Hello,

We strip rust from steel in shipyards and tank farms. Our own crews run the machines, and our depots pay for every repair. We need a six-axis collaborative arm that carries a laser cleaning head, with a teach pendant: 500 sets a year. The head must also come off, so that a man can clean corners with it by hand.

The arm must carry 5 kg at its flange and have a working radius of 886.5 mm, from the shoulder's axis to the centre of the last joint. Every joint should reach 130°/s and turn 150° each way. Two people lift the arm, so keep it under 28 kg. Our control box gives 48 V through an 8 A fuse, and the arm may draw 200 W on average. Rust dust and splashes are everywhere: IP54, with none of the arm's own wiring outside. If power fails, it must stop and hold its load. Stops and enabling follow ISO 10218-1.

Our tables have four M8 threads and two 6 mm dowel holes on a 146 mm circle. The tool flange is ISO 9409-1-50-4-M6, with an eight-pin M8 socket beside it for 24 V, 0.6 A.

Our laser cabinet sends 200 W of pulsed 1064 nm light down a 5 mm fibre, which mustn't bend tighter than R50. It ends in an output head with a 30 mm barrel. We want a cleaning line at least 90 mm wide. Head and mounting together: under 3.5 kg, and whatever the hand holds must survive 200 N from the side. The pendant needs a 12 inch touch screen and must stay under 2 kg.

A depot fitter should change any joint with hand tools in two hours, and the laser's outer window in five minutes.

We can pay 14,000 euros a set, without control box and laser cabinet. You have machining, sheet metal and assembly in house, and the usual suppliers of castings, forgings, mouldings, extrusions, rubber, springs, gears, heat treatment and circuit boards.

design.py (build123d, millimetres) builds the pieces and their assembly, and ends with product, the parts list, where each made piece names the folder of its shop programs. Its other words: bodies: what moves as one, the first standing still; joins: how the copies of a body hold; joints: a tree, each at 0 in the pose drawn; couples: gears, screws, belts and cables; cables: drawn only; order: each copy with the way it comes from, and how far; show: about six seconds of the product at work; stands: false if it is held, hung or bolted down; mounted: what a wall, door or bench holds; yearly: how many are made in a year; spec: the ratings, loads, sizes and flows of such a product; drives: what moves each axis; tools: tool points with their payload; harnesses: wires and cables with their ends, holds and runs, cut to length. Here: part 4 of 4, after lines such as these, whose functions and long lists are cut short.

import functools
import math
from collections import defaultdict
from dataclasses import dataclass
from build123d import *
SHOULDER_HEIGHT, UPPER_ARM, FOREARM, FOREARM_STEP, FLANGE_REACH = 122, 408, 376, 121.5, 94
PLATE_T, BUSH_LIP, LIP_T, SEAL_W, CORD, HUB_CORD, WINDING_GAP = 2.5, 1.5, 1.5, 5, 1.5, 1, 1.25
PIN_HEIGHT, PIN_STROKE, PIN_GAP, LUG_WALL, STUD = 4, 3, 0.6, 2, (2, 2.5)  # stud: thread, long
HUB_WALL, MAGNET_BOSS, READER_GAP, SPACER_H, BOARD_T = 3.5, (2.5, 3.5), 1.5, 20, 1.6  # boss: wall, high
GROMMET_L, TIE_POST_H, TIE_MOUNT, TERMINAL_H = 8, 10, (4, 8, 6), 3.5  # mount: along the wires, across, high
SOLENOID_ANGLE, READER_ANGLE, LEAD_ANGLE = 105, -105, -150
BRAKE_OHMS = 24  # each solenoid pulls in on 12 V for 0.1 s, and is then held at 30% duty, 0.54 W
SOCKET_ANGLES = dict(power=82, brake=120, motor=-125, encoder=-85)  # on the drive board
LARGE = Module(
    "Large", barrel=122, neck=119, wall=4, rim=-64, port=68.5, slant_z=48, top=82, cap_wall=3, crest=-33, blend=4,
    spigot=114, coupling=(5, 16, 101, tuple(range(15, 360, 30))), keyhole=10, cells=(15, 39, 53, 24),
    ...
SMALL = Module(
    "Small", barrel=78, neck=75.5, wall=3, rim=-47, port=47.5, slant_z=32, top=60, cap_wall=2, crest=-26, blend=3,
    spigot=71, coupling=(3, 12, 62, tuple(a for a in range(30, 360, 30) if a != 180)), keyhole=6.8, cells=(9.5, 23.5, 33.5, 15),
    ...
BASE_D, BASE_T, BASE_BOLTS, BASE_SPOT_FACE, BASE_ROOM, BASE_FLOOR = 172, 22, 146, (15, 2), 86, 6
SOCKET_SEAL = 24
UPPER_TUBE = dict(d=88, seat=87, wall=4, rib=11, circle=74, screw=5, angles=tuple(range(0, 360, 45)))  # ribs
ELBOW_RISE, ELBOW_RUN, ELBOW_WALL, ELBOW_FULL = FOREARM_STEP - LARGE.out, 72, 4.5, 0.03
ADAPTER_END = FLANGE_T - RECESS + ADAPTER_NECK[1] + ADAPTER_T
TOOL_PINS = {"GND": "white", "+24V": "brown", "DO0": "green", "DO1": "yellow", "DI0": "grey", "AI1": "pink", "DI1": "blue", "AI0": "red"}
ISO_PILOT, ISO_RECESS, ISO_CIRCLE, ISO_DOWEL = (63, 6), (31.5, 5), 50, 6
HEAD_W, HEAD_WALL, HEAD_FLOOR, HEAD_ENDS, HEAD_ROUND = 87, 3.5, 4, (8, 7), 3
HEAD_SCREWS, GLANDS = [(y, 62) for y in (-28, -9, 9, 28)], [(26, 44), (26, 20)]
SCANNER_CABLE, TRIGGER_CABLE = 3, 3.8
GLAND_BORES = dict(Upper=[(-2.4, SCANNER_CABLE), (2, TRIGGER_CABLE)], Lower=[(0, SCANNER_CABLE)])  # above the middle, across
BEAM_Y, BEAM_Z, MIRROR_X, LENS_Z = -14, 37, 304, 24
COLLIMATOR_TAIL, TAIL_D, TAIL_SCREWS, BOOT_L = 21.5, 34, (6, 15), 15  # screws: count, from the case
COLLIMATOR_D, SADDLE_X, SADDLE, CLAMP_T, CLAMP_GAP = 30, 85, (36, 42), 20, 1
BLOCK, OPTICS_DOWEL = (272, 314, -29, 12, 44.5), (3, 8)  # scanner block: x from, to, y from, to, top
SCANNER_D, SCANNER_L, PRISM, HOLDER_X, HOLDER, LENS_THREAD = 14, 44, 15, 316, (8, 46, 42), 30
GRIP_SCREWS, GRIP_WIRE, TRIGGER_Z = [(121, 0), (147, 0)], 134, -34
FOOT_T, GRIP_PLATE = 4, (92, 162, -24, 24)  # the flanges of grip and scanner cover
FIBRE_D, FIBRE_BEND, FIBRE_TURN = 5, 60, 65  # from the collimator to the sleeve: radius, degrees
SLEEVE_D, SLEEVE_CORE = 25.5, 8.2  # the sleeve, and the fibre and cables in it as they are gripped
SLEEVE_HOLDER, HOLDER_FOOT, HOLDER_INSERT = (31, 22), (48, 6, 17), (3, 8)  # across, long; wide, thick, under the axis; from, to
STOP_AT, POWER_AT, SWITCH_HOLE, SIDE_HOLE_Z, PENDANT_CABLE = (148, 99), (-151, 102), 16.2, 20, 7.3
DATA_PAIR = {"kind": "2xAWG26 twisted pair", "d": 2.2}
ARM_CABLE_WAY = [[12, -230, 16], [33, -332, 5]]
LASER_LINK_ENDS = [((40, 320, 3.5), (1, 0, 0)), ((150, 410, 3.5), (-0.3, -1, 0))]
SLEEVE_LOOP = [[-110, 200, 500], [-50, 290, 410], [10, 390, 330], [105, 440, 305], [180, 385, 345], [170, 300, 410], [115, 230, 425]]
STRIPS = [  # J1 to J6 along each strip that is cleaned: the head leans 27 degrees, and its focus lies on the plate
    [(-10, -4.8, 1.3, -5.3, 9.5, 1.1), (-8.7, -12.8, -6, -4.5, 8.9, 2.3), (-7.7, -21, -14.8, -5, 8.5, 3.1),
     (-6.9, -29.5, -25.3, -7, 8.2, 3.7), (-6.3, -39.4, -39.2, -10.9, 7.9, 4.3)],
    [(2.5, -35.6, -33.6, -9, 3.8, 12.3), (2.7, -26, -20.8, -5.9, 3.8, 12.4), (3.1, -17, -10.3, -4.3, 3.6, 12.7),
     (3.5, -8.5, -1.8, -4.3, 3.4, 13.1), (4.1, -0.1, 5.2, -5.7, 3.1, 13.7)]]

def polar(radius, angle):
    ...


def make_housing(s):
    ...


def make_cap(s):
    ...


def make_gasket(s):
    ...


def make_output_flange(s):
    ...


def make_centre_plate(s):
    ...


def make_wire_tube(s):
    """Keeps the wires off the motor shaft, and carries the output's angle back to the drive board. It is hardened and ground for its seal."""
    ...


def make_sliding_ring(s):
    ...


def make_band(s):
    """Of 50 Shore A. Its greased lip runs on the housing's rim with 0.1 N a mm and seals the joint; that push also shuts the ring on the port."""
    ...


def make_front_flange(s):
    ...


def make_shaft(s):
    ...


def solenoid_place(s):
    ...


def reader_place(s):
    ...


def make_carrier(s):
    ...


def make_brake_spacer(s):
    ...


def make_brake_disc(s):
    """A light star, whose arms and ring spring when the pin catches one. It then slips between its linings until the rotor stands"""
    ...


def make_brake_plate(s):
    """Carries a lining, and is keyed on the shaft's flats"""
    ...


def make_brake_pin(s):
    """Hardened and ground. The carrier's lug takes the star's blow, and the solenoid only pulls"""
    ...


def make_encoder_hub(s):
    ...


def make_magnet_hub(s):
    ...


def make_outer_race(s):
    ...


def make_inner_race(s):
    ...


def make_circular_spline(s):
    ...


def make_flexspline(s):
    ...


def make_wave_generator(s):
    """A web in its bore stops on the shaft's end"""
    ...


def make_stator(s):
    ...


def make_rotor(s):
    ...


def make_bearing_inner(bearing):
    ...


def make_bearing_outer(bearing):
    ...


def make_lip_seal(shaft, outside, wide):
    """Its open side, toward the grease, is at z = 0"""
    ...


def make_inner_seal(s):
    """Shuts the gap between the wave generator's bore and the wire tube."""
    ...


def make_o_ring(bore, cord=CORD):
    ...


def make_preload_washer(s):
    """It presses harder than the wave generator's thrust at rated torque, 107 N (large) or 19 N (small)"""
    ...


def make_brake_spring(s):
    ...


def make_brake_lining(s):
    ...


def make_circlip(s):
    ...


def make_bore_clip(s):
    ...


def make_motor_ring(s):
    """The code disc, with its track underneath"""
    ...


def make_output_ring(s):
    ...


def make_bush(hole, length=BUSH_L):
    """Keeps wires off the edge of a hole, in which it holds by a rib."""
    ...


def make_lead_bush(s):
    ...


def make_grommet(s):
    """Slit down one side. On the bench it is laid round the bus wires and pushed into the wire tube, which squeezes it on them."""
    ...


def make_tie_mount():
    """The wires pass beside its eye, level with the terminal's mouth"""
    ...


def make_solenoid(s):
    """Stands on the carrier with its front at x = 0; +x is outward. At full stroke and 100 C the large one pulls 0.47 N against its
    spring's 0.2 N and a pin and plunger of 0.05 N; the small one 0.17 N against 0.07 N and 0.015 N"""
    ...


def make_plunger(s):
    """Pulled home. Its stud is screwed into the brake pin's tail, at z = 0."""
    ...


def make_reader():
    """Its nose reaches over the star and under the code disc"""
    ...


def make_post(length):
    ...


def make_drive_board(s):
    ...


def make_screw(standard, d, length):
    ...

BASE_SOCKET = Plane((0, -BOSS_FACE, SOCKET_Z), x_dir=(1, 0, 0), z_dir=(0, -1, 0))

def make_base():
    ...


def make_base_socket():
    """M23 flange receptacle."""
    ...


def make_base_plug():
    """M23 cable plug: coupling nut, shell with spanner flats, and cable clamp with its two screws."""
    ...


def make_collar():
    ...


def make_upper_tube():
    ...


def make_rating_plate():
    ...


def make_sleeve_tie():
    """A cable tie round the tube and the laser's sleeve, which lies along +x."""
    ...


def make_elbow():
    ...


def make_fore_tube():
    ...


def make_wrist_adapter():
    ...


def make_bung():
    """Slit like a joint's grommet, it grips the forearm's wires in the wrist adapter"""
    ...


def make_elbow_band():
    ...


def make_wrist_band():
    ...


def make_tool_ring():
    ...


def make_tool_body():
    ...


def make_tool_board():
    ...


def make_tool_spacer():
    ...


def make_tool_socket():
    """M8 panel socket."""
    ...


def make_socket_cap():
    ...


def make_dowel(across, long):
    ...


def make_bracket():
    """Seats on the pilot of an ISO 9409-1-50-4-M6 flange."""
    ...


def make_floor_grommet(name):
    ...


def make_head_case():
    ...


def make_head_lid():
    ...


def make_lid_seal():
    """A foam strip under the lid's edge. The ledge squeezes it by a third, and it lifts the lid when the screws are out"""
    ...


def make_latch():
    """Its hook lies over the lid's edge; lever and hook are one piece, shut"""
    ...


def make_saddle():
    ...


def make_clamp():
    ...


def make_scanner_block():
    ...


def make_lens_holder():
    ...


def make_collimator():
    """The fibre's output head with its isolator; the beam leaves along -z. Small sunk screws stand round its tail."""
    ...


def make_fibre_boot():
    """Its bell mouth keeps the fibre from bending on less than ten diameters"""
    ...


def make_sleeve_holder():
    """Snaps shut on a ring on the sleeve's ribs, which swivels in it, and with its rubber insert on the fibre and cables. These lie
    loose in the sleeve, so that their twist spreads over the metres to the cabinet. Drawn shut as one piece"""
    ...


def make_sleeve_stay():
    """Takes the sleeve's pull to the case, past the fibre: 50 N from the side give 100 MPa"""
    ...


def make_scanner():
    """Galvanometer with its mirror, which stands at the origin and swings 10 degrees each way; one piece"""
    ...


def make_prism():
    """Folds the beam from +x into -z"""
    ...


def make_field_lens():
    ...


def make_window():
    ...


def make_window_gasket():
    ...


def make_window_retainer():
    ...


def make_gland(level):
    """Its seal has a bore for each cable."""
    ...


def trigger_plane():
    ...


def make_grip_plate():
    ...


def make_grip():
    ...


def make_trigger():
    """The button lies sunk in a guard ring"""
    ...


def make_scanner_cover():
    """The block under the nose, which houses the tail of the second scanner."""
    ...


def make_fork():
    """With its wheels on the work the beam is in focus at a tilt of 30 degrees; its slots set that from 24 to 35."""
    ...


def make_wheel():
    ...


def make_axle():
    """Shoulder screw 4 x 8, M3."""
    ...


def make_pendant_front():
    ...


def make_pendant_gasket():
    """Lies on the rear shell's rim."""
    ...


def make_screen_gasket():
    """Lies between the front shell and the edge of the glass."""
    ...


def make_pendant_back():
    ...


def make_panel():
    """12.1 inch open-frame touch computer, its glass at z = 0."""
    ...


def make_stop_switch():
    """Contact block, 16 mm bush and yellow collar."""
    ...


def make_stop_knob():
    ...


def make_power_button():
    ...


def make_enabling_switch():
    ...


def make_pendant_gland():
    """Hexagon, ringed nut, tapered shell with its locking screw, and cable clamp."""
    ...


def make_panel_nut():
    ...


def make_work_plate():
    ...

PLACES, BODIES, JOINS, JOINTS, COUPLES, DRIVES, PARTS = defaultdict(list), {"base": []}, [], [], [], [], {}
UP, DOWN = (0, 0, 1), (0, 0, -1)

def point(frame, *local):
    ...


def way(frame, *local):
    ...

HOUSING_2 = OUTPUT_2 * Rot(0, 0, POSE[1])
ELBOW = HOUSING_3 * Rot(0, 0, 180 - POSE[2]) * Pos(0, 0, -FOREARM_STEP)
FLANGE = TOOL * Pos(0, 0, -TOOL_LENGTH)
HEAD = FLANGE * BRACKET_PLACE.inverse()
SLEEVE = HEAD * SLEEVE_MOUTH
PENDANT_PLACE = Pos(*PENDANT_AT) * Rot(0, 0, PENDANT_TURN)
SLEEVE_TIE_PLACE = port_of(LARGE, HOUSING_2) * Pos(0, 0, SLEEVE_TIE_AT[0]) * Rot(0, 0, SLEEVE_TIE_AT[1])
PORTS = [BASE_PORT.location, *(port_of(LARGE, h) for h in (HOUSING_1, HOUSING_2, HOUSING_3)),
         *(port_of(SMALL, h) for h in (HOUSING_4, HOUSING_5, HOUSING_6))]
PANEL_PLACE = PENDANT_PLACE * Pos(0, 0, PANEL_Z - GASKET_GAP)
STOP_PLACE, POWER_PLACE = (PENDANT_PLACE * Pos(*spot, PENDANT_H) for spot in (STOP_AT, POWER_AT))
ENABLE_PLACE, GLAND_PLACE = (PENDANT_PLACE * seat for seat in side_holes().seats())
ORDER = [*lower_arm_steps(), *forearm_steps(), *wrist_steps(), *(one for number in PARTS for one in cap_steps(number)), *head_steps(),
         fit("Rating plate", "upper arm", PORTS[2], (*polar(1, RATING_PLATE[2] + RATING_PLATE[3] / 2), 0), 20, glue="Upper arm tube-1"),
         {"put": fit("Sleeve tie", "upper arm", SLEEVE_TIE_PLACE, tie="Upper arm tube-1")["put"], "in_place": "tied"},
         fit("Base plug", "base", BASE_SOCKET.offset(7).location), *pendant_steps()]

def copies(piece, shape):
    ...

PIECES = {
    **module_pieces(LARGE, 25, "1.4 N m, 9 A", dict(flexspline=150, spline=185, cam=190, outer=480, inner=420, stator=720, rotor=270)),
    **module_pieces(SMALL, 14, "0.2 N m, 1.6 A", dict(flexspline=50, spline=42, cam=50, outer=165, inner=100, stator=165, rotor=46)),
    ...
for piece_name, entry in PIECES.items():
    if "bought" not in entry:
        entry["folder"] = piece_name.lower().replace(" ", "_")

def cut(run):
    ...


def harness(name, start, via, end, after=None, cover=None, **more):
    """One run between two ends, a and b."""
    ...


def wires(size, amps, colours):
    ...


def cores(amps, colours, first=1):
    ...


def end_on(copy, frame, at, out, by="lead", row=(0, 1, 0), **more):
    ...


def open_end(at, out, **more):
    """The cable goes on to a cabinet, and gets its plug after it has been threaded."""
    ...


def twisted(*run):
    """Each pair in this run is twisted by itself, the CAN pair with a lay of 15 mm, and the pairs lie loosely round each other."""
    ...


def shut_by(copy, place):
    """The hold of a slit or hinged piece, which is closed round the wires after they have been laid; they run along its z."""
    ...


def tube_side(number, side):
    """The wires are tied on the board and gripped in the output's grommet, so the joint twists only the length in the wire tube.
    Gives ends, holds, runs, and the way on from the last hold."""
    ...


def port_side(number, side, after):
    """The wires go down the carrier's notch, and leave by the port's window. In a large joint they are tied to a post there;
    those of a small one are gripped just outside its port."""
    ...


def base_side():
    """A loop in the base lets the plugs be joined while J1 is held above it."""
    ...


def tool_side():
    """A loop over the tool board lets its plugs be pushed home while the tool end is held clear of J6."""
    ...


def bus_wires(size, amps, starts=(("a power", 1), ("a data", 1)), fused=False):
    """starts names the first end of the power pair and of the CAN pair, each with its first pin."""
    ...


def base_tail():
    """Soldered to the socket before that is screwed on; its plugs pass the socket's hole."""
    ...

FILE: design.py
def bus_harnesses():
    """Power and CAN run together, twisted from plug to plug. A bus that passes a wire tube is laid in that module on the bench. Its tail is fed
    through the next port's window as the two are offered up, and plugged under that cap; it is unplugged there to part them."""
    bend = [point(ELBOW, x, 0, z) for x, z in ((0, 35), (22, 8), (ELBOW_RUN, 0), (FOREARM - 80, 0))]
    bung = {"bung": shut_by("Forearm bung-1", PORTS[4] * Pos(0, 0, ADAPTER_END - 1 - GROMMET_L / 2))}
    links = [("Base", base_side(), [], tube_side(1, "b"), PARTS[1]["wired"], "AWG16", 8),
             ("Shoulder", port_side(1, "a", "@J2"), [], tube_side(2, "b"), PARTS[2]["wired"], "AWG16", 7),
             ("Upper arm", port_side(2, "a", "@J2"), [point(HOUSING_2, UPPER_ARM / 2, 15, 0)], port_side(3, "b", "@J3"), "@J2", "AWG16", 5),
             ("Forearm", tube_side(3, "a"), [*bend, "bung", cut("Forearm tail")], port_side(4, "b", "@J4"), PARTS[3]["wired"], "AWG18", 3),
             ("Wrist 1", tube_side(4, "a"), [], port_side(5, "b", "@J5"), PARTS[4]["wired"], "AWG22", 2.5),
             ("Wrist 2", tube_side(5, "a"), [], port_side(6, "b", "@J6"), PARTS[5]["wired"], "AWG22", 2),
             ("Tool", tube_side(6, "a"), [], tool_side(), PARTS[6]["wired"], "AWG22", 0.5)]
    for name, (ends, holds, runs, leaves), between, (far_ends, far_holds, far_runs, arrives), after, size, amps in links:
        if arrives:
            trunk = twisted(leaves[0], cut(f"{name} bus"), *leaves[1:], *between, *arrives[::-1])
            runs.append({**trunk, "cover": "braid over twisted pairs"} if name.endswith("arm") else trunk)
        yield {"name": f"{name} bus", "after": after, "ends": ends | far_ends, "holds": holds | far_holds | (bung if "bung" in between else {}),
               "runs": runs + far_runs, "wires": bus_wires(size, amps, fused=name.startswith(("Forearm", "Wrist")))}


def lead_harnesses(number):
    """Motor, brake and encoder come with their leads, which rise through notches in the board's rim."""
    s, frame, board = (PARTS[number][key] for key in ("s", "frame", "board"))
    rim, hole, (_, size, amps) = s.board / 2, polar(s.lead_circle / 2, LEAD_ANGLE), s.motor_leads
    coil_lead = s.solenoid[0] / 2, s.solenoid[1] / 2, PIN_HEIGHT + s.solenoid[2] / 2 - 1.5
    leads = {"motor": ("J5", end_on(PARTS[number]["stator"], frame * Rot(0, 0, LEAD_ANGLE), (s.lead_circle / 2, 0, s.core[1] + s.stator[3]), UP),
                       [point(frame, *hole, s.deck + 1)], wires(size, amps, {"U": "yellow", "V": "green", "W": "brown"})),
             "brake": ("J6", end_on(PARTS[number]["solenoid"], frame * solenoid_place(s), coil_lead, (0, 1, 0), row=(1, 0, 0)),
                       [], wires("AWG28", 12 / BRAKE_OHMS, {"+12V": "red", "BRAKE": "black"})),
             "encoder": ("J7", end_on(PARTS[number]["reader"], frame * reader_place(s), (10, 0, 5), (1, 0, 0)),
                         [], wires("AWG30", 0.03, {"+3V3": "red", "GND": "black", "ENC_A": "white", "ENC_B": "grey", "ENC_Z": "violet"}))}
    for lead, (ref, start, via, conductors) in leads.items():
        notch = [point(frame, *polar(rim - inward, SOCKET_ANGLES[lead]), s.board_z + z) for inward, z in ((2, -4), (0.7, 1))]
        yield harness(f"J{number} {lead}", start, via + notch, {"board": board, "ref": ref, "fitted_in_place": lead == "motor"}, board,
                      wires=conductors)


SLEEVE_TIED = SLEEVE_TIE_PLACE * Pos((UPPER_TUBE["d"] + SLEEVE_D) / 2, 0, 0) * Rot(180, 0, 0)
SLEEVE_END = HOUSING_2 * Plane((70, 74, 14), z_dir=(-1, 0.35, -0.1)).location  # beside J2, where it leaves the arm


def umbilical():
    """The cables of the scanners and the trigger are taped to the wall, clear of the beam, and each is gripped in a bore of a gland.
    Outside they join the fibre in the holder on the stay, which grips them and the sleeve. From there the sleeve runs in a loop
    behind the forearm to its tie on the upper arm, and on to the laser's cabinet."""
    at = lambda *spots: [point(HEAD, *spot) for spot in spots]
    (y, upper), (_, lower), back = *GLANDS, way(HEAD, -1, 0, 0)
    scanner = lambda number, *spot: end_on(f"Scanner-{number}", HEAD, spot, (-1, 0, 0), "JST SH 8", fitted_in_place=True)
    trigger = {"by": "strip", "at": point(HEAD, GRIP_WIRE, 0, -FOOT_T - 12), "along": way(HEAD, *DOWN), "body": "tool"}
    contacts = {"FIRE_NO_A": "white", "FIRE_NO_B": "brown", "FIRE_NC_A": "green", "FIRE_NC_B": "yellow"}
    scanner_cable = {"kind": "screened torsion robot cable for a scanner, ready-made", "d": SCANNER_CABLE, "amps": 0.5}
    trigger_cable = {"kind": "4x0.08 screened torsion robot cable", "d": TRIGGER_CABLE, "cores": cores(0.02, contacts)}
    (first, _), (second, _) = GLAND_BORES["Upper"]
    leads = [("First scanner", scanner(1, MIRROR_X - SCANNER_L, BEAM_Y, LENS_Z), [], 165, "Upper", upper + first, scanner_cable),
             ("Second scanner", scanner(2, MIRROR_X - SCANNER_D / 2, 0, LENS_Z - SCANNER_L + 3),
              ["Scanner floor", cut("Scanner floor"), *at((255, 16, lower + 6))], 165, "Lower", lower, scanner_cable),
             ("Trigger", trigger, ["Trigger floor", cut("Trigger floor")], 90, "Upper", upper + second, trigger_cable)]
    ends = {"Fibre": end_on("Collimator-1", HEAD, (-COLLIMATOR_TAIL, BEAM_Y, BEAM_Z), (-1, 0, 0)),
            "button": end_on("Trigger-1", HEAD * trigger_plane().location, (0, 0, -8), DOWN, "solder", (1, 0, 0), pitch=2, after="Grip-1"),
            "cabinet": open_end(point(SLEEVE_END, 0, 0, 0), way(SLEEVE_END, *DOWN), body="upper arm", after="Sleeve tie-1")}
    holds = {"insert": shut_by("Sleeve holder-1", SLEEVE * Pos(0, 0, HOLDER_INSERT[0])),
             "mouth": shut_by("Sleeve holder-1", SLEEVE * Pos(0, 0, SLEEVE_HOLDER[1] - 1)), "tie": shut_by("Sleeve tie-1", SLEEVE_TIED),
             **{f"{cable} floor": shut_by(f"{cable} cable grommet-1", PLACES[f"{cable} cable grommet"][0] * Pos(0, 0, -2))
                for cable in ("Scanner", "Trigger")}}
    sleeve = ["mouth", cut("Sleeve loop"), *SLEEVE_LOOP, "tie", cut("Sleeve tail"), "cabinet"]
    runs = [["Fibre", cut("Fibre"), "insert", cut("Holder"), "mouth"], {"via": sleeve, "cover": "conduit 19"},
            ["button", cut("Trigger wires"), "Trigger"]]
    cables = [{"kind": "black robot laser fibre, loose in its steel armour", "d": FIBRE_D, "from": "Fibre", "to": "cabinet"}]
    for name, start, via, x, level, z, cable in leads:
        ends[name] = start
        holds[f"{name} tape"] = {"by": "tape", "on": "Head case-1", "at": point(HEAD, x, HEAD_W / 2 - HEAD_WALL - 1.5, z), "along": back}
        holds[f"{name} gland"] = {"by": f"{level} gland-1", "at": point(HEAD, -4, y, z), "along": back}
        runs.append([name, cut(name), *via, f"{name} tape", cut(f"{name} wall"), f"{name} gland", cut(f"{name} tail"), "insert"])
        cables.append({**cable, "from": name, "to": "cabinet"})
    return {"name": "Umbilical", "after": "Lower gland-1", "ends": ends, "holds": holds, "runs": runs, "cables": cables,
            "wires": [[net, f"button.{pin}", f"Trigger.{pin}", f"AWG28 {colour}", 0.02] for pin, (net, colour) in enumerate(contacts.items(), 1)]}


def laser_link():
    """From the control box's outputs to the remote socket of the laser's cabinet: by this cable the program fires the beam.
    Only the length that passes the base is drawn"""
    nets = {"REMOTE_FIRE_A": "white", "REMOTE_FIRE_B": "brown", "INTERLOCK_1A": "green", "INTERLOCK_1B": "yellow",
            "INTERLOCK_2A": "grey", "INTERLOCK_2B": "pink", "LASER_READY": "red", "REMOTE_0V": "blue"}
    box, cabinet = (open_end(*end) for end in LASER_LINK_ENDS)
    cable = {"kind": "8x0.25 screened cable", "d": 7, "from": "a", "to": "b", "cores": cores(0.02, nets)}
    return harness("Laser link", box, [], cabinet, cables=[cable])


def pendant_harness():
    """The pendant's cable loses its jacket behind the gland, and its cores go on to the switches and the computer; the data pairs stay twisted.
    They are laid in the open rear shell, with loops that let the front be lifted and tipped aside."""
    at = lambda *spots: [point(PENDANT_PLACE, *spot) for spot in spots]
    loads = {"computer": {"24V": "red", "0V": "black", "TX+": "white", "TX-": "orange", "RX+": "grey", "RX-": "green"},
             "stop": {"STOP_1A": "yellow", "STOP_1B": "yellow", "STOP_2A": "violet", "STOP_2B": "violet"},
             "enable": {"ENABLE_1A": "brown", "ENABLE_1B": "brown", "ENABLE_2A": "green", "ENABLE_2B": "green"},
             "power": {"ON_A": "blue", "ON_B": "blue", "LAMP_A": "pink", "LAMP_K": "pink"}}
    amps = lambda net: 0.7 if net in ("24V", "0V") else 0.05
    nets = {net: colour for colours in loads.values() for net, colour in colours.items()}
    length, pairs = lambda branch: cut(f"Pendant {branch}"), ("TX", "RX")
    return {"name": "Pendant", "after": "Pendant gland-1",
            "ends": {"box": open_end(point(GLAND_PLACE, 0, 0, 130)[:2] + [4], way(GLAND_PLACE, 0, 0, -1)),
                     "strip": {"by": "strip", "at": point(GLAND_PLACE, 0, 0, -16), "along": way(GLAND_PLACE, *DOWN)},
                     "computer": end_on("Touch computer-1", PANEL_PLACE, (80, -40, -15.5), (1, 0, 0), "JST PH 6", fitted_in_place=True),
                     "stop": end_on("Stop switch-1", STOP_PLACE, (0, 0, -24), DOWN, "solder", pitch=3),
                     "enable": end_on("Enabling switch-1", ENABLE_PLACE, (0, 0, -18), DOWN, "solder", (1, 0, 0), pitch=3),
                     "power": end_on("Power button-1", POWER_PLACE, (0, 0, -20), DOWN, "solder", pitch=3)},
            "holds": {"gland": {"by": "Pendant gland-1", "at": point(GLAND_PLACE, 0, 0, 20), "along": way(GLAND_PLACE, *UP)},
                      "tape": {"by": "tape", "on": "Pendant rear shell-1", "at": at((105, 10, 5))[0], "along": way(PENDANT_PLACE, 0, 1, 0)}},
            "runs": [["box", length("cable"), "gland", length("jacket"), "strip"], ["strip", length("switches"), "tape"],
                     ["tape", length("computer"), *at((100, 50, 8), (75, 50, 8), (85, 0, 16), (105, -28, 28)), "computer"],
                     ["tape", length("enable"), "enable"],
                     {"via": ["tape", length("stop"), *at((70, 60, 10), (70, 95, 8), (115, 98, 7)), "stop"], "cover": "twisted"},
                     {"via": ["tape", length("power"), *at((60, 60, 6), (0, 10, 6), (-60, 20, 6), (-110, 92, 6)), "power"], "cover": "twisted"}],
            "cables": [{"kind": "18x0.14 screened cable, twisted pairs", "d": PENDANT_CABLE, "from": "box", "to": "strip",
                        "cores": [[*core[:-1], amps(core[0])] for core in cores(0, nets)]},
                       *({**DATA_PAIR, "from": "strip", "to": "computer", "cores": [core for core in cores(0.05, nets) if core[0].startswith(pair)]}
                         for pair in pairs)],
            "wires": [[net, f"strip.{list(nets).index(net) + 1}", f"{load}.{pin}", f"AWG26 {colour}", amps(net)]
                      for load, colours in loads.items() for pin, (net, colour) in enumerate(colours.items(), 1) if not net.startswith(pairs)]}


def arm_cable():
    plug = {"on": "Base socket-1", "drawn": "Base plug-1", "by": "M23 6", "at": point(BASE_SOCKET.location, 0, 0, 63), "out": [0, -1, 0]}
    conductors = [[net, str(pin), str(pin), colour, amps] for pin, (net, colour, amps) in enumerate(
        (("+48V", "red", 8), ("GND", "black", 8), ("CANH", "white 0.25 mm2", 0.05), ("CANL", "blue 0.25 mm2", 0.05)), 1)]
    return harness("Arm cable", plug, ARM_CABLE_WAY[:-1], open_end(ARM_CABLE_WAY[-1], (-0.2, 1, 0)),
                   cables=[{"kind": "4x2.5 screened robot cable", "d": 10, "from": "a", "to": "b", "cores": conductors}])


def arm_move(angles, seconds, **more):
    return {"move": {f"J{number}": angle for number, angle in enumerate(angles, 1)}, "seconds": seconds, **more}


if __name__ == "__main__":
    assembly = Compound(children=[
        *copies("Base", make_base()),  # Base
        *copies("Socket O-ring", make_o_ring(SOCKET_SEAL)),  # Socket O-ring
        *copies("Base socket", make_base_socket()),  # Base socket
        *copies("Large housing", make_housing(LARGE)),  # Large housing
        *copies("Large stator", make_stator(LARGE)),  # Large stator
        *copies("Large carrier", make_carrier(LARGE)),  # Large carrier
        *copies("Large lead bush", make_lead_bush(LARGE)),  # Large lead bush
        *copies("Large preload washer", make_preload_washer(LARGE)),  # Large preload washer
        *copies("Large front flange", make_front_flange(LARGE)),  # Large front flange
        *copies("Large lip seal", make_lip_seal(LARGE.track, LARGE.seal, SEAL_W)),  # Large lip seal
        *copies("Large O-ring", make_o_ring(LARGE.o_ring)),  # Large O-ring
        *copies("Large motor shaft", make_shaft(LARGE)),  # Large motor shaft
        *copies("Large rotor", make_rotor(LARGE)),  # Large rotor
        *copies("Large bearing inner ring", make_bearing_inner(LARGE.bearing)),  # Large bearing inner ring
        *copies("Large bearing outer ring", make_bearing_outer(LARGE.bearing)),  # Large bearing outer ring
        *copies("Large wave generator", make_wave_generator(LARGE)),  # Large wave generator
        *copies("Large inner seal", make_inner_seal(LARGE)),  # Large inner seal
        *copies("Large flexspline", make_flexspline(LARGE)),  # Large flexspline
        *copies("Large roller bearing outer ring", make_outer_race(LARGE)),  # Large roller bearing outer ring
        *copies("Large roller bearing inner ring", make_inner_race(LARGE)),  # Large roller bearing inner ring
        *copies("Large circular spline", make_circular_spline(LARGE)),  # Large circular spline
        *copies("Large band", make_band(LARGE)),  # Large band
        *copies("Large sliding ring", make_sliding_ring(LARGE)),  # Large sliding ring
        *copies("Large output flange", make_output_flange(LARGE)),  # Large output flange
        *copies("Large spline O-ring", make_o_ring(*LARGE.spline_seal)),  # Large spline O-ring
        *copies("Large centre plate", make_centre_plate(LARGE)),  # Large centre plate
        *copies("Large wire tube", make_wire_tube(LARGE)),  # Large wire tube
        *copies("Large hub O-ring", make_o_ring(*LARGE.hub_seal)),  # Large hub O-ring
        *copies("Large wire grommet", make_grommet(LARGE)),  # Large wire grommet
        *copies("Large wire bush", make_bush(LARGE.tube - 2)),  # Large wire bush
        *copies("Large brake spacer", make_brake_spacer(LARGE)),  # Large brake spacer
        *copies("Large brake spring", make_brake_spring(LARGE)),  # Large brake spring
        *copies("Large brake plate", make_brake_plate(LARGE)),  # Large brake plate
        *copies("Large brake lining", make_brake_lining(LARGE)),  # Large brake lining
        *copies("Large brake pin", make_brake_pin(LARGE)),  # Large brake pin
        *copies("Large brake disc", make_brake_disc(LARGE)),  # Large brake disc
        *copies("Large bore clip", make_bore_clip(LARGE)),  # Large bore clip
        *copies("Large circlip", make_circlip(LARGE)),  # Large circlip
        *copies("Large encoder hub", make_encoder_hub(LARGE)),  # Large encoder hub
        *copies("Large motor encoder ring", make_motor_ring(LARGE)),  # Large motor encoder ring
        *copies("Large tube bearing inner ring", make_bearing_inner(LARGE.tube_bearing)),  # Large tube bearing inner ring
        *copies("Large tube bearing outer ring", make_bearing_outer(LARGE.tube_bearing)),  # Large tube bearing outer ring
        *copies("Large magnet hub", make_magnet_hub(LARGE)),  # Large magnet hub
        *copies("Large brake solenoid", make_solenoid(LARGE)),  # Large brake solenoid
        *copies("Large brake plunger", make_plunger(LARGE)),  # Large brake plunger
        *copies("Brake solenoid", make_solenoid(SMALL)),  # Brake solenoid
        *copies("Brake plunger", make_plunger(SMALL)),  # Brake plunger
        *copies("Encoder reader", make_reader()),  # Encoder reader
        *copies("Large output encoder ring", make_output_ring(LARGE)),  # Large output encoder ring
        *copies("Board spacer", make_post(SPACER_H)),  # Board spacer
        *copies("Tie post", make_post(TIE_POST_H)),  # Tie post
        *copies("Tie mount", make_tie_mount()),  # Tie mount
        *copies("Large cap post", make_post(LARGE.posts[1])),  # Large cap post
        *copies("Large drive board", make_drive_board(LARGE)),  # Large drive board
        *copies("Upper arm tube", make_upper_tube()),  # Upper arm tube
        *copies("Collar", make_collar()),  # Collar
        *copies("Sleeve tie", make_sleeve_tie()),  # Sleeve tie
        *copies("Forearm tube", make_fore_tube()),  # Forearm tube
        *copies("Wrist adapter", make_wrist_adapter()),  # Wrist adapter
        *copies("Forearm bung", make_bung()),  # Forearm bung
        *copies("Elbow", make_elbow()),  # Elbow
        *copies("Elbow band", make_elbow_band()),  # Elbow band
        *copies("Wrist band", make_wrist_band()),  # Wrist band
        *copies("Small housing", make_housing(SMALL)),  # Small housing
        *copies("Small stator", make_stator(SMALL)),  # Small stator
        *copies("Small carrier", make_carrier(SMALL)),  # Small carrier
        *copies("Small lead bush", make_lead_bush(SMALL)),  # Small lead bush
        *copies("Small preload washer", make_preload_washer(SMALL)),  # Small preload washer
        *copies("Small front flange", make_front_flange(SMALL)),  # Small front flange
        *copies("Small lip seal", make_lip_seal(SMALL.track, SMALL.seal, SEAL_W)),  # Small lip seal
        *copies("Small O-ring", make_o_ring(SMALL.o_ring)),  # Small O-ring
        *copies("Small motor shaft", make_shaft(SMALL)),  # Small motor shaft
        *copies("Small rotor", make_rotor(SMALL)),  # Small rotor
        *copies("Small bearing inner ring", make_bearing_inner(SMALL.bearing)),  # Small bearing inner ring
        *copies("Small bearing outer ring", make_bearing_outer(SMALL.bearing)),  # Small bearing outer ring
        *copies("Small wave generator", make_wave_generator(SMALL)),  # Small wave generator
        *copies("Small inner seal", make_inner_seal(SMALL)),  # Small inner seal
        *copies("Small flexspline", make_flexspline(SMALL)),  # Small flexspline
        *copies("Small roller bearing outer ring", make_outer_race(SMALL)),  # Small roller bearing outer ring
        *copies("Small roller bearing inner ring", make_inner_race(SMALL)),  # Small roller bearing inner ring
        *copies("Small circular spline", make_circular_spline(SMALL)),  # Small circular spline
        *copies("Small band", make_band(SMALL)),  # Small band
        *copies("Small sliding ring", make_sliding_ring(SMALL)),  # Small sliding ring
        *copies("Small output flange", make_output_flange(SMALL)),  # Small output flange
        *copies("Small spline O-ring", make_o_ring(*SMALL.spline_seal)),  # Small spline O-ring
        *copies("Small centre plate", make_centre_plate(SMALL)),  # Small centre plate
        *copies("Small wire tube", make_wire_tube(SMALL)),  # Small wire tube
        *copies("Small hub O-ring", make_o_ring(*SMALL.hub_seal)),  # Small hub O-ring
        *copies("Small wire grommet", make_grommet(SMALL)),  # Small wire grommet
        *copies("Small wire bush", make_bush(SMALL.tube - 2)),  # Small wire bush
        *copies("Small brake spacer", make_brake_spacer(SMALL)),  # Small brake spacer
        *copies("Small brake spring", make_brake_spring(SMALL)),  # Small brake spring
        *copies("Small brake plate", make_brake_plate(SMALL)),  # Small brake plate
        *copies("Small brake lining", make_brake_lining(SMALL)),  # Small brake lining
        *copies("Small brake pin", make_brake_pin(SMALL)),  # Small brake pin
        *copies("Small brake disc", make_brake_disc(SMALL)),  # Small brake disc
        *copies("Small bore clip", make_bore_clip(SMALL)),  # Small bore clip
        *copies("Small circlip", make_circlip(SMALL)),  # Small circlip
        *copies("Small encoder hub", make_encoder_hub(SMALL)),  # Small encoder hub
        *copies("Small motor encoder ring", make_motor_ring(SMALL)),  # Small motor encoder ring
        *copies("Small tube bearing inner ring", make_bearing_inner(SMALL.tube_bearing)),  # Small tube bearing inner ring
        *copies("Small tube bearing outer ring", make_bearing_outer(SMALL.tube_bearing)),  # Small tube bearing outer ring
        *copies("Small magnet hub", make_magnet_hub(SMALL)),  # Small magnet hub
        *copies("Small output encoder ring", make_output_ring(SMALL)),  # Small output encoder ring
        *copies("Small cap post", make_post(SMALL.posts[1])),  # Small cap post
        *copies("Small drive board", make_drive_board(SMALL)),  # Small drive board
        *copies("Tool body", make_tool_body()),  # Tool body
        *copies("Tool board spacer", make_tool_spacer()),  # Tool board spacer
        *copies("Tool board", make_tool_board()),  # Tool board
        *copies("Tool socket", make_tool_socket()),  # Tool socket
        *copies("Tool socket cap", make_socket_cap()),  # Tool socket cap
        *copies("Tool ring", make_tool_ring()),  # Tool ring
        *copies("Large cap gasket", make_gasket(LARGE)),  # Large cap gasket
        *copies("Large cap", make_cap(LARGE)),  # Large cap
        *copies("Small cap gasket", make_gasket(SMALL)),  # Small cap gasket
        *copies("Small cap", make_cap(SMALL)),  # Small cap
        *copies("Optics dowel", make_dowel(*OPTICS_DOWEL)),  # Optics dowel
        *copies("Collimator saddle", make_saddle()),  # Collimator saddle
        *copies("Scanner block", make_scanner_block()),  # Scanner block
        *copies("Scanner", make_scanner()),  # Scanner
        *copies("Folding prism", make_prism()),  # Folding prism
        *copies("Lens holder", make_lens_holder()),  # Lens holder
        *copies("Field lens", make_field_lens()),  # Field lens
        *copies("Wheel fork", make_fork()),  # Wheel fork
        *copies("Guide wheel", make_wheel()),  # Guide wheel
        *copies("Wheel axle", make_axle()),  # Wheel axle
        *copies("Head case", make_head_case()),  # Head case
        *copies("Scanner grommet", make_floor_grommet("Scanner grommet")),  # Scanner grommet
        *copies("Trigger cable grommet", make_floor_grommet("Trigger cable grommet")),  # Trigger cable grommet
        *copies("Scanner cable grommet", make_floor_grommet("Scanner cable grommet")),  # Scanner cable grommet
        *copies("Collimator O-ring", make_o_ring(COLLIMATOR_D)),  # Collimator O-ring
        *copies("Sleeve stay", make_sleeve_stay()),  # Sleeve stay
        *copies("Sleeve holder", make_sleeve_holder()),  # Sleeve holder
        *copies("Rating plate", make_rating_plate()),  # Rating plate
        *copies("Grip", make_grip()),  # Grip
        *copies("Grip plate", make_grip_plate()),  # Grip plate
        *copies("Trigger", make_trigger()),  # Trigger
        *copies("Scanner cover", make_scanner_cover()),  # Scanner cover
        *copies("Collimator", make_collimator()),  # Collimator
        *copies("Fibre boot", make_fibre_boot()),  # Fibre boot
        *copies("Collimator clamp", make_clamp()),  # Collimator clamp
        *copies("Upper gland", make_gland("Upper")),  # Upper gland
        *copies("Lower gland", make_gland("Lower")),  # Lower gland
        *copies("Window gasket", make_window_gasket()),  # Window gasket
        *copies("Protective window", make_window()),  # Protective window
        *copies("Window retainer", make_window_retainer()),  # Window retainer
        *copies("Head lid", make_head_lid()),  # Head lid
        *copies("Lid seal", make_lid_seal()),  # Lid seal
        *copies("Lid latch", make_latch()),  # Lid latch
        *copies("Dowel", make_dowel(ISO_DOWEL, 12)),  # Dowel
        *copies("Head bracket", make_bracket()),  # Head bracket
        *copies("Base plug", make_base_plug()),  # Base plug
        *copies("Pendant front shell", make_pendant_front()),  # Pendant front shell
        *copies("Touch computer", make_panel()),  # Touch computer
        *copies("Tapping screw", make_screw("TAPPING", 2.9, 9.5)),  # Tapping screw
        *copies("Stop switch", make_stop_switch()),  # Stop switch
        *copies("Panel nut", make_panel_nut()),  # Panel nut
        *copies("Stop knob", make_stop_knob()),  # Stop knob
        *copies("Power button", make_power_button()),  # Power button
        *copies("Pendant rear shell", make_pendant_back()),  # Pendant rear shell
        *copies("Pendant gasket", make_pendant_gasket()),  # Pendant gasket
        *copies("Screen gasket", make_screen_gasket()),  # Screen gasket
        *copies("Enabling switch", make_enabling_switch()),  # Enabling switch
        *copies("Pendant gland", make_pendant_gland()),  # Pendant gland
        *copies("Rusty plate", make_work_plate()),  # Rusty plate
        *copies("Countersunk screw M2.5x10", make_screw("ISO10642", 2.5, 10)),  # Countersunk screw M2.5x10
        *copies("Countersunk screw M2.5x8", make_screw("ISO10642", 2.5, 8)),  # Countersunk screw M2.5x8
        *copies("Countersunk screw M4x16", make_screw("ISO10642", 4, 16)),  # Countersunk screw M4x16
        *copies("Hexagon screw M3x12", make_screw("ISO10644", 3, 12)),  # Hexagon screw M3x12
        *copies("Hexagon screw M5x16", make_screw("ISO10644", 5, 16)),  # Hexagon screw M5x16
        *copies("Pan screw M3x6", make_screw("ISO7045", 3, 6)),  # Pan screw M3x6
        *copies("Pan screw M3x8", make_screw("ISO7045", 3, 8)),  # Pan screw M3x8
        *copies("Set screw M2x2.5", make_screw("ISO4026", 2, 2.5)),  # Set screw M2x2.5
        *copies("Set screw M2x4", make_screw("ISO4026", 2, 4)),  # Set screw M2x4

        *copies("Set screw M3x5", make_screw("ISO4026", 3, 5)),  # Set screw M3x5
        *copies("Set screw M3x8", make_screw("ISO4026", 3, 8)),  # Set screw M3x8
        *copies("Socket screw M2.5x10", make_screw("ISO4762", 2.5, 10)),  # Socket screw M2.5x10
        *copies("Socket screw M2.5x6", make_screw("ISO4762", 2.5, 6)),  # Socket screw M2.5x6
        *copies("Socket screw M3x12", make_screw("ISO4762", 3, 12)),  # Socket screw M3x12
        *copies("Socket screw M3x16", make_screw("ISO4762", 3, 16)),  # Socket screw M3x16
        *copies("Socket screw M3x25", make_screw("ISO4762", 3, 25)),  # Socket screw M3x25
        *copies("Socket screw M3x8", make_screw("ISO4762", 3, 8)),  # Socket screw M3x8
        *copies("Socket screw M4x10", make_screw("ISO4762", 4, 10)),  # Socket screw M4x10
        *copies("Socket screw M4x12", make_screw("ISO4762", 4, 12)),  # Socket screw M4x12
        *copies("Socket screw M4x16", make_screw("ISO4762", 4, 16)),  # Socket screw M4x16
        *copies("Socket screw M4x20", make_screw("ISO4762", 4, 20)),  # Socket screw M4x20
        *copies("Socket screw M4x35", make_screw("ISO4762", 4, 35)),  # Socket screw M4x35
        *copies("Socket screw M5x16", make_screw("ISO4762", 5, 16)),  # Socket screw M5x16
        *copies("Socket screw M5x18", make_screw("ISO4762", 5, 18)),  # Socket screw M5x18
        *copies("Socket screw M5x20", make_screw("ISO4762", 5, 20)),  # Socket screw M5x20
        *copies("Socket screw M6x14", make_screw("ISO4762", 6, 14)),  # Socket screw M6x14
        *copies("Table screw", make_screw("ISO4762", 8, BASE_T - BASE_SPOT_FACE[1])),  # Table screw
    ])

product = {
    "name": "Collaborative arm with laser cleaning head",
    "yearly": 500,
    "pieces": PIECES,
    "bodies": BODIES,
    "joins": JOINS,
    "joints": JOINTS,
    "couples": COUPLES,
    # Large: 1.4 N m x 121 x 0.8. Small: 0.2 N m x 101 x 0.7. The gears' own ratings set the limits.
    "drives": DRIVES,
    # The head and its bracket are part of the payload, and don't come on top of it.
    "tools": [{"on": "Tool body-1", "at": point(FLANGE, 0, 0, 0), "payload_kg": 5}],
    # Supply: 48 V, 8 A (16 A for moments) from the control box, by the arm cable, the base socket and the power pair to every board.
    # The box's slow 8 A fuse guards the AWG16 and AWG18 up to J4. Behind that, a slow 4 A fuse at each wrist board's inlet guards
    # the AWG22 (5 A). Mains and earth stay in the control box and the laser's cabinet.
    # Each drive board makes 12 V, 1 A for its gates and brake, and 3.3 V, 0.1 A for its logic; the tool board makes 24 V, 0.6 A for the tool socket.
    # When the 48 V fails, a capacitor on each drive board keeps the bridge's lower switches on, which shorts the motor's windings.
    # Each joint: the motor hangs on the board's bridge (J5, motor lead), the brake on its switch (J6, brake lead), the motor's encoder on J7
    # (encoder lead); the output's encoder is a chip on the board. The CAN pair links all boards with the control box.
    # The pendant takes 24 V, 0.7 A by its own cable. Both channels of its stop button and both of its enabling switch go by that cable to the
    # control box, which opens the laser's interlock, brakes the motors and then cuts the 48 V, so that every brake pin drops.
    # Scanners (15 V, 0.5 A each), trigger (24 V) and fibre go to the laser's cabinet, whose key switch chooses who fires. At ROBOT the
    # trigger is dead, and the program fires by two safe 24 V outputs of the control box, through the laser link; both must be on, with both
    # interlock loops shut. At HAND, with the head off the arm, the link can't fire, and both trigger contacts must change over.
    "harnesses": [base_tail(), *bus_harnesses(), *(lead for number in PARTS for lead in lead_harnesses(number)),
                  harness("Tool socket", end_on("Tool socket-1", PLACES["Tool socket"][0], (0, 0, -8), DOWN), [],
                          {"board": "Tool board-1", "ref": "J5", "fitted_in_place": True},
                          "Tool socket-1", wires=wires("AWG30", 0.6, TOOL_PINS)),
                  umbilical(), laser_link(), pendant_harness(), arm_cable()],
    # From beside J2 the sleeve trails loose to the laser's cabinet; fibre and cables aren't drawn inside this length
    "cables": [{"d": SLEEVE_D, "finish": "black rubber", "through": [["upper arm", point(SLEEVE_END, 0, 0, -40), way(SLEEVE_END, *UP)],
                                                                     ["base", [170, 240, SLEEVE_D / 2], [0.3, 1, 0]]]}],
    # Screws in metal get medium thread locker, and those of the gears are of class 12.9.
    "order": ORDER,
    "stands": False,
    # Only the base is bolted down, by four M8 into the table; the plate and the pendant lie there by their weight
    "mounted": ["Base-1", *(name for name in BODIES["base"] if name.startswith("Table screw")), "Rusty plate-1"],
    "show": [arm_move(STRIPS[0][0], 1), {"light": True, "seconds": 0.2}, *(arm_move(pose, 0.35, steady=True) for pose in STRIPS[0][1:]),
             arm_move(STRIPS[1][0], 0.6), *(arm_move(pose, 0.35, steady=True) for pose in STRIPS[1][1:]),
             {"light": False, "seconds": 0.1}, arm_move((25, 10, -10, 15, -25, 30), 0.9), arm_move((0,) * 6, 0.8),
             {"move": {f"J{number} brake": PIN_STROKE for number in PARTS}, "seconds": 0.2}],
    # The arm weighs 24 kg; 3 kg for the head and 1.6 kg for the pendant are estimates, and the plate adds 5 kg.
    # Volts, watts and IP number are the arm's.
    "spec": {"grams": 33600, "volts": 48, "watts": 200, "ip": 54,
             "mates": [["Tool body-1", f"PCD {ISO_CIRCLE}"], ["Base-1", f"PCD {BASE_BOLTS}"]],
             "loads": [{"on": "Tool body-1", "newtons": 50, "way": list(DOWN), "at": point(FLANGE, 0, 0, 0)},
                       {"on": "Grip-1", "newtons": 200, "way": way(HEAD, 0, 1, 0), "at": point(HEAD, 115, 0, -70)}]},
}
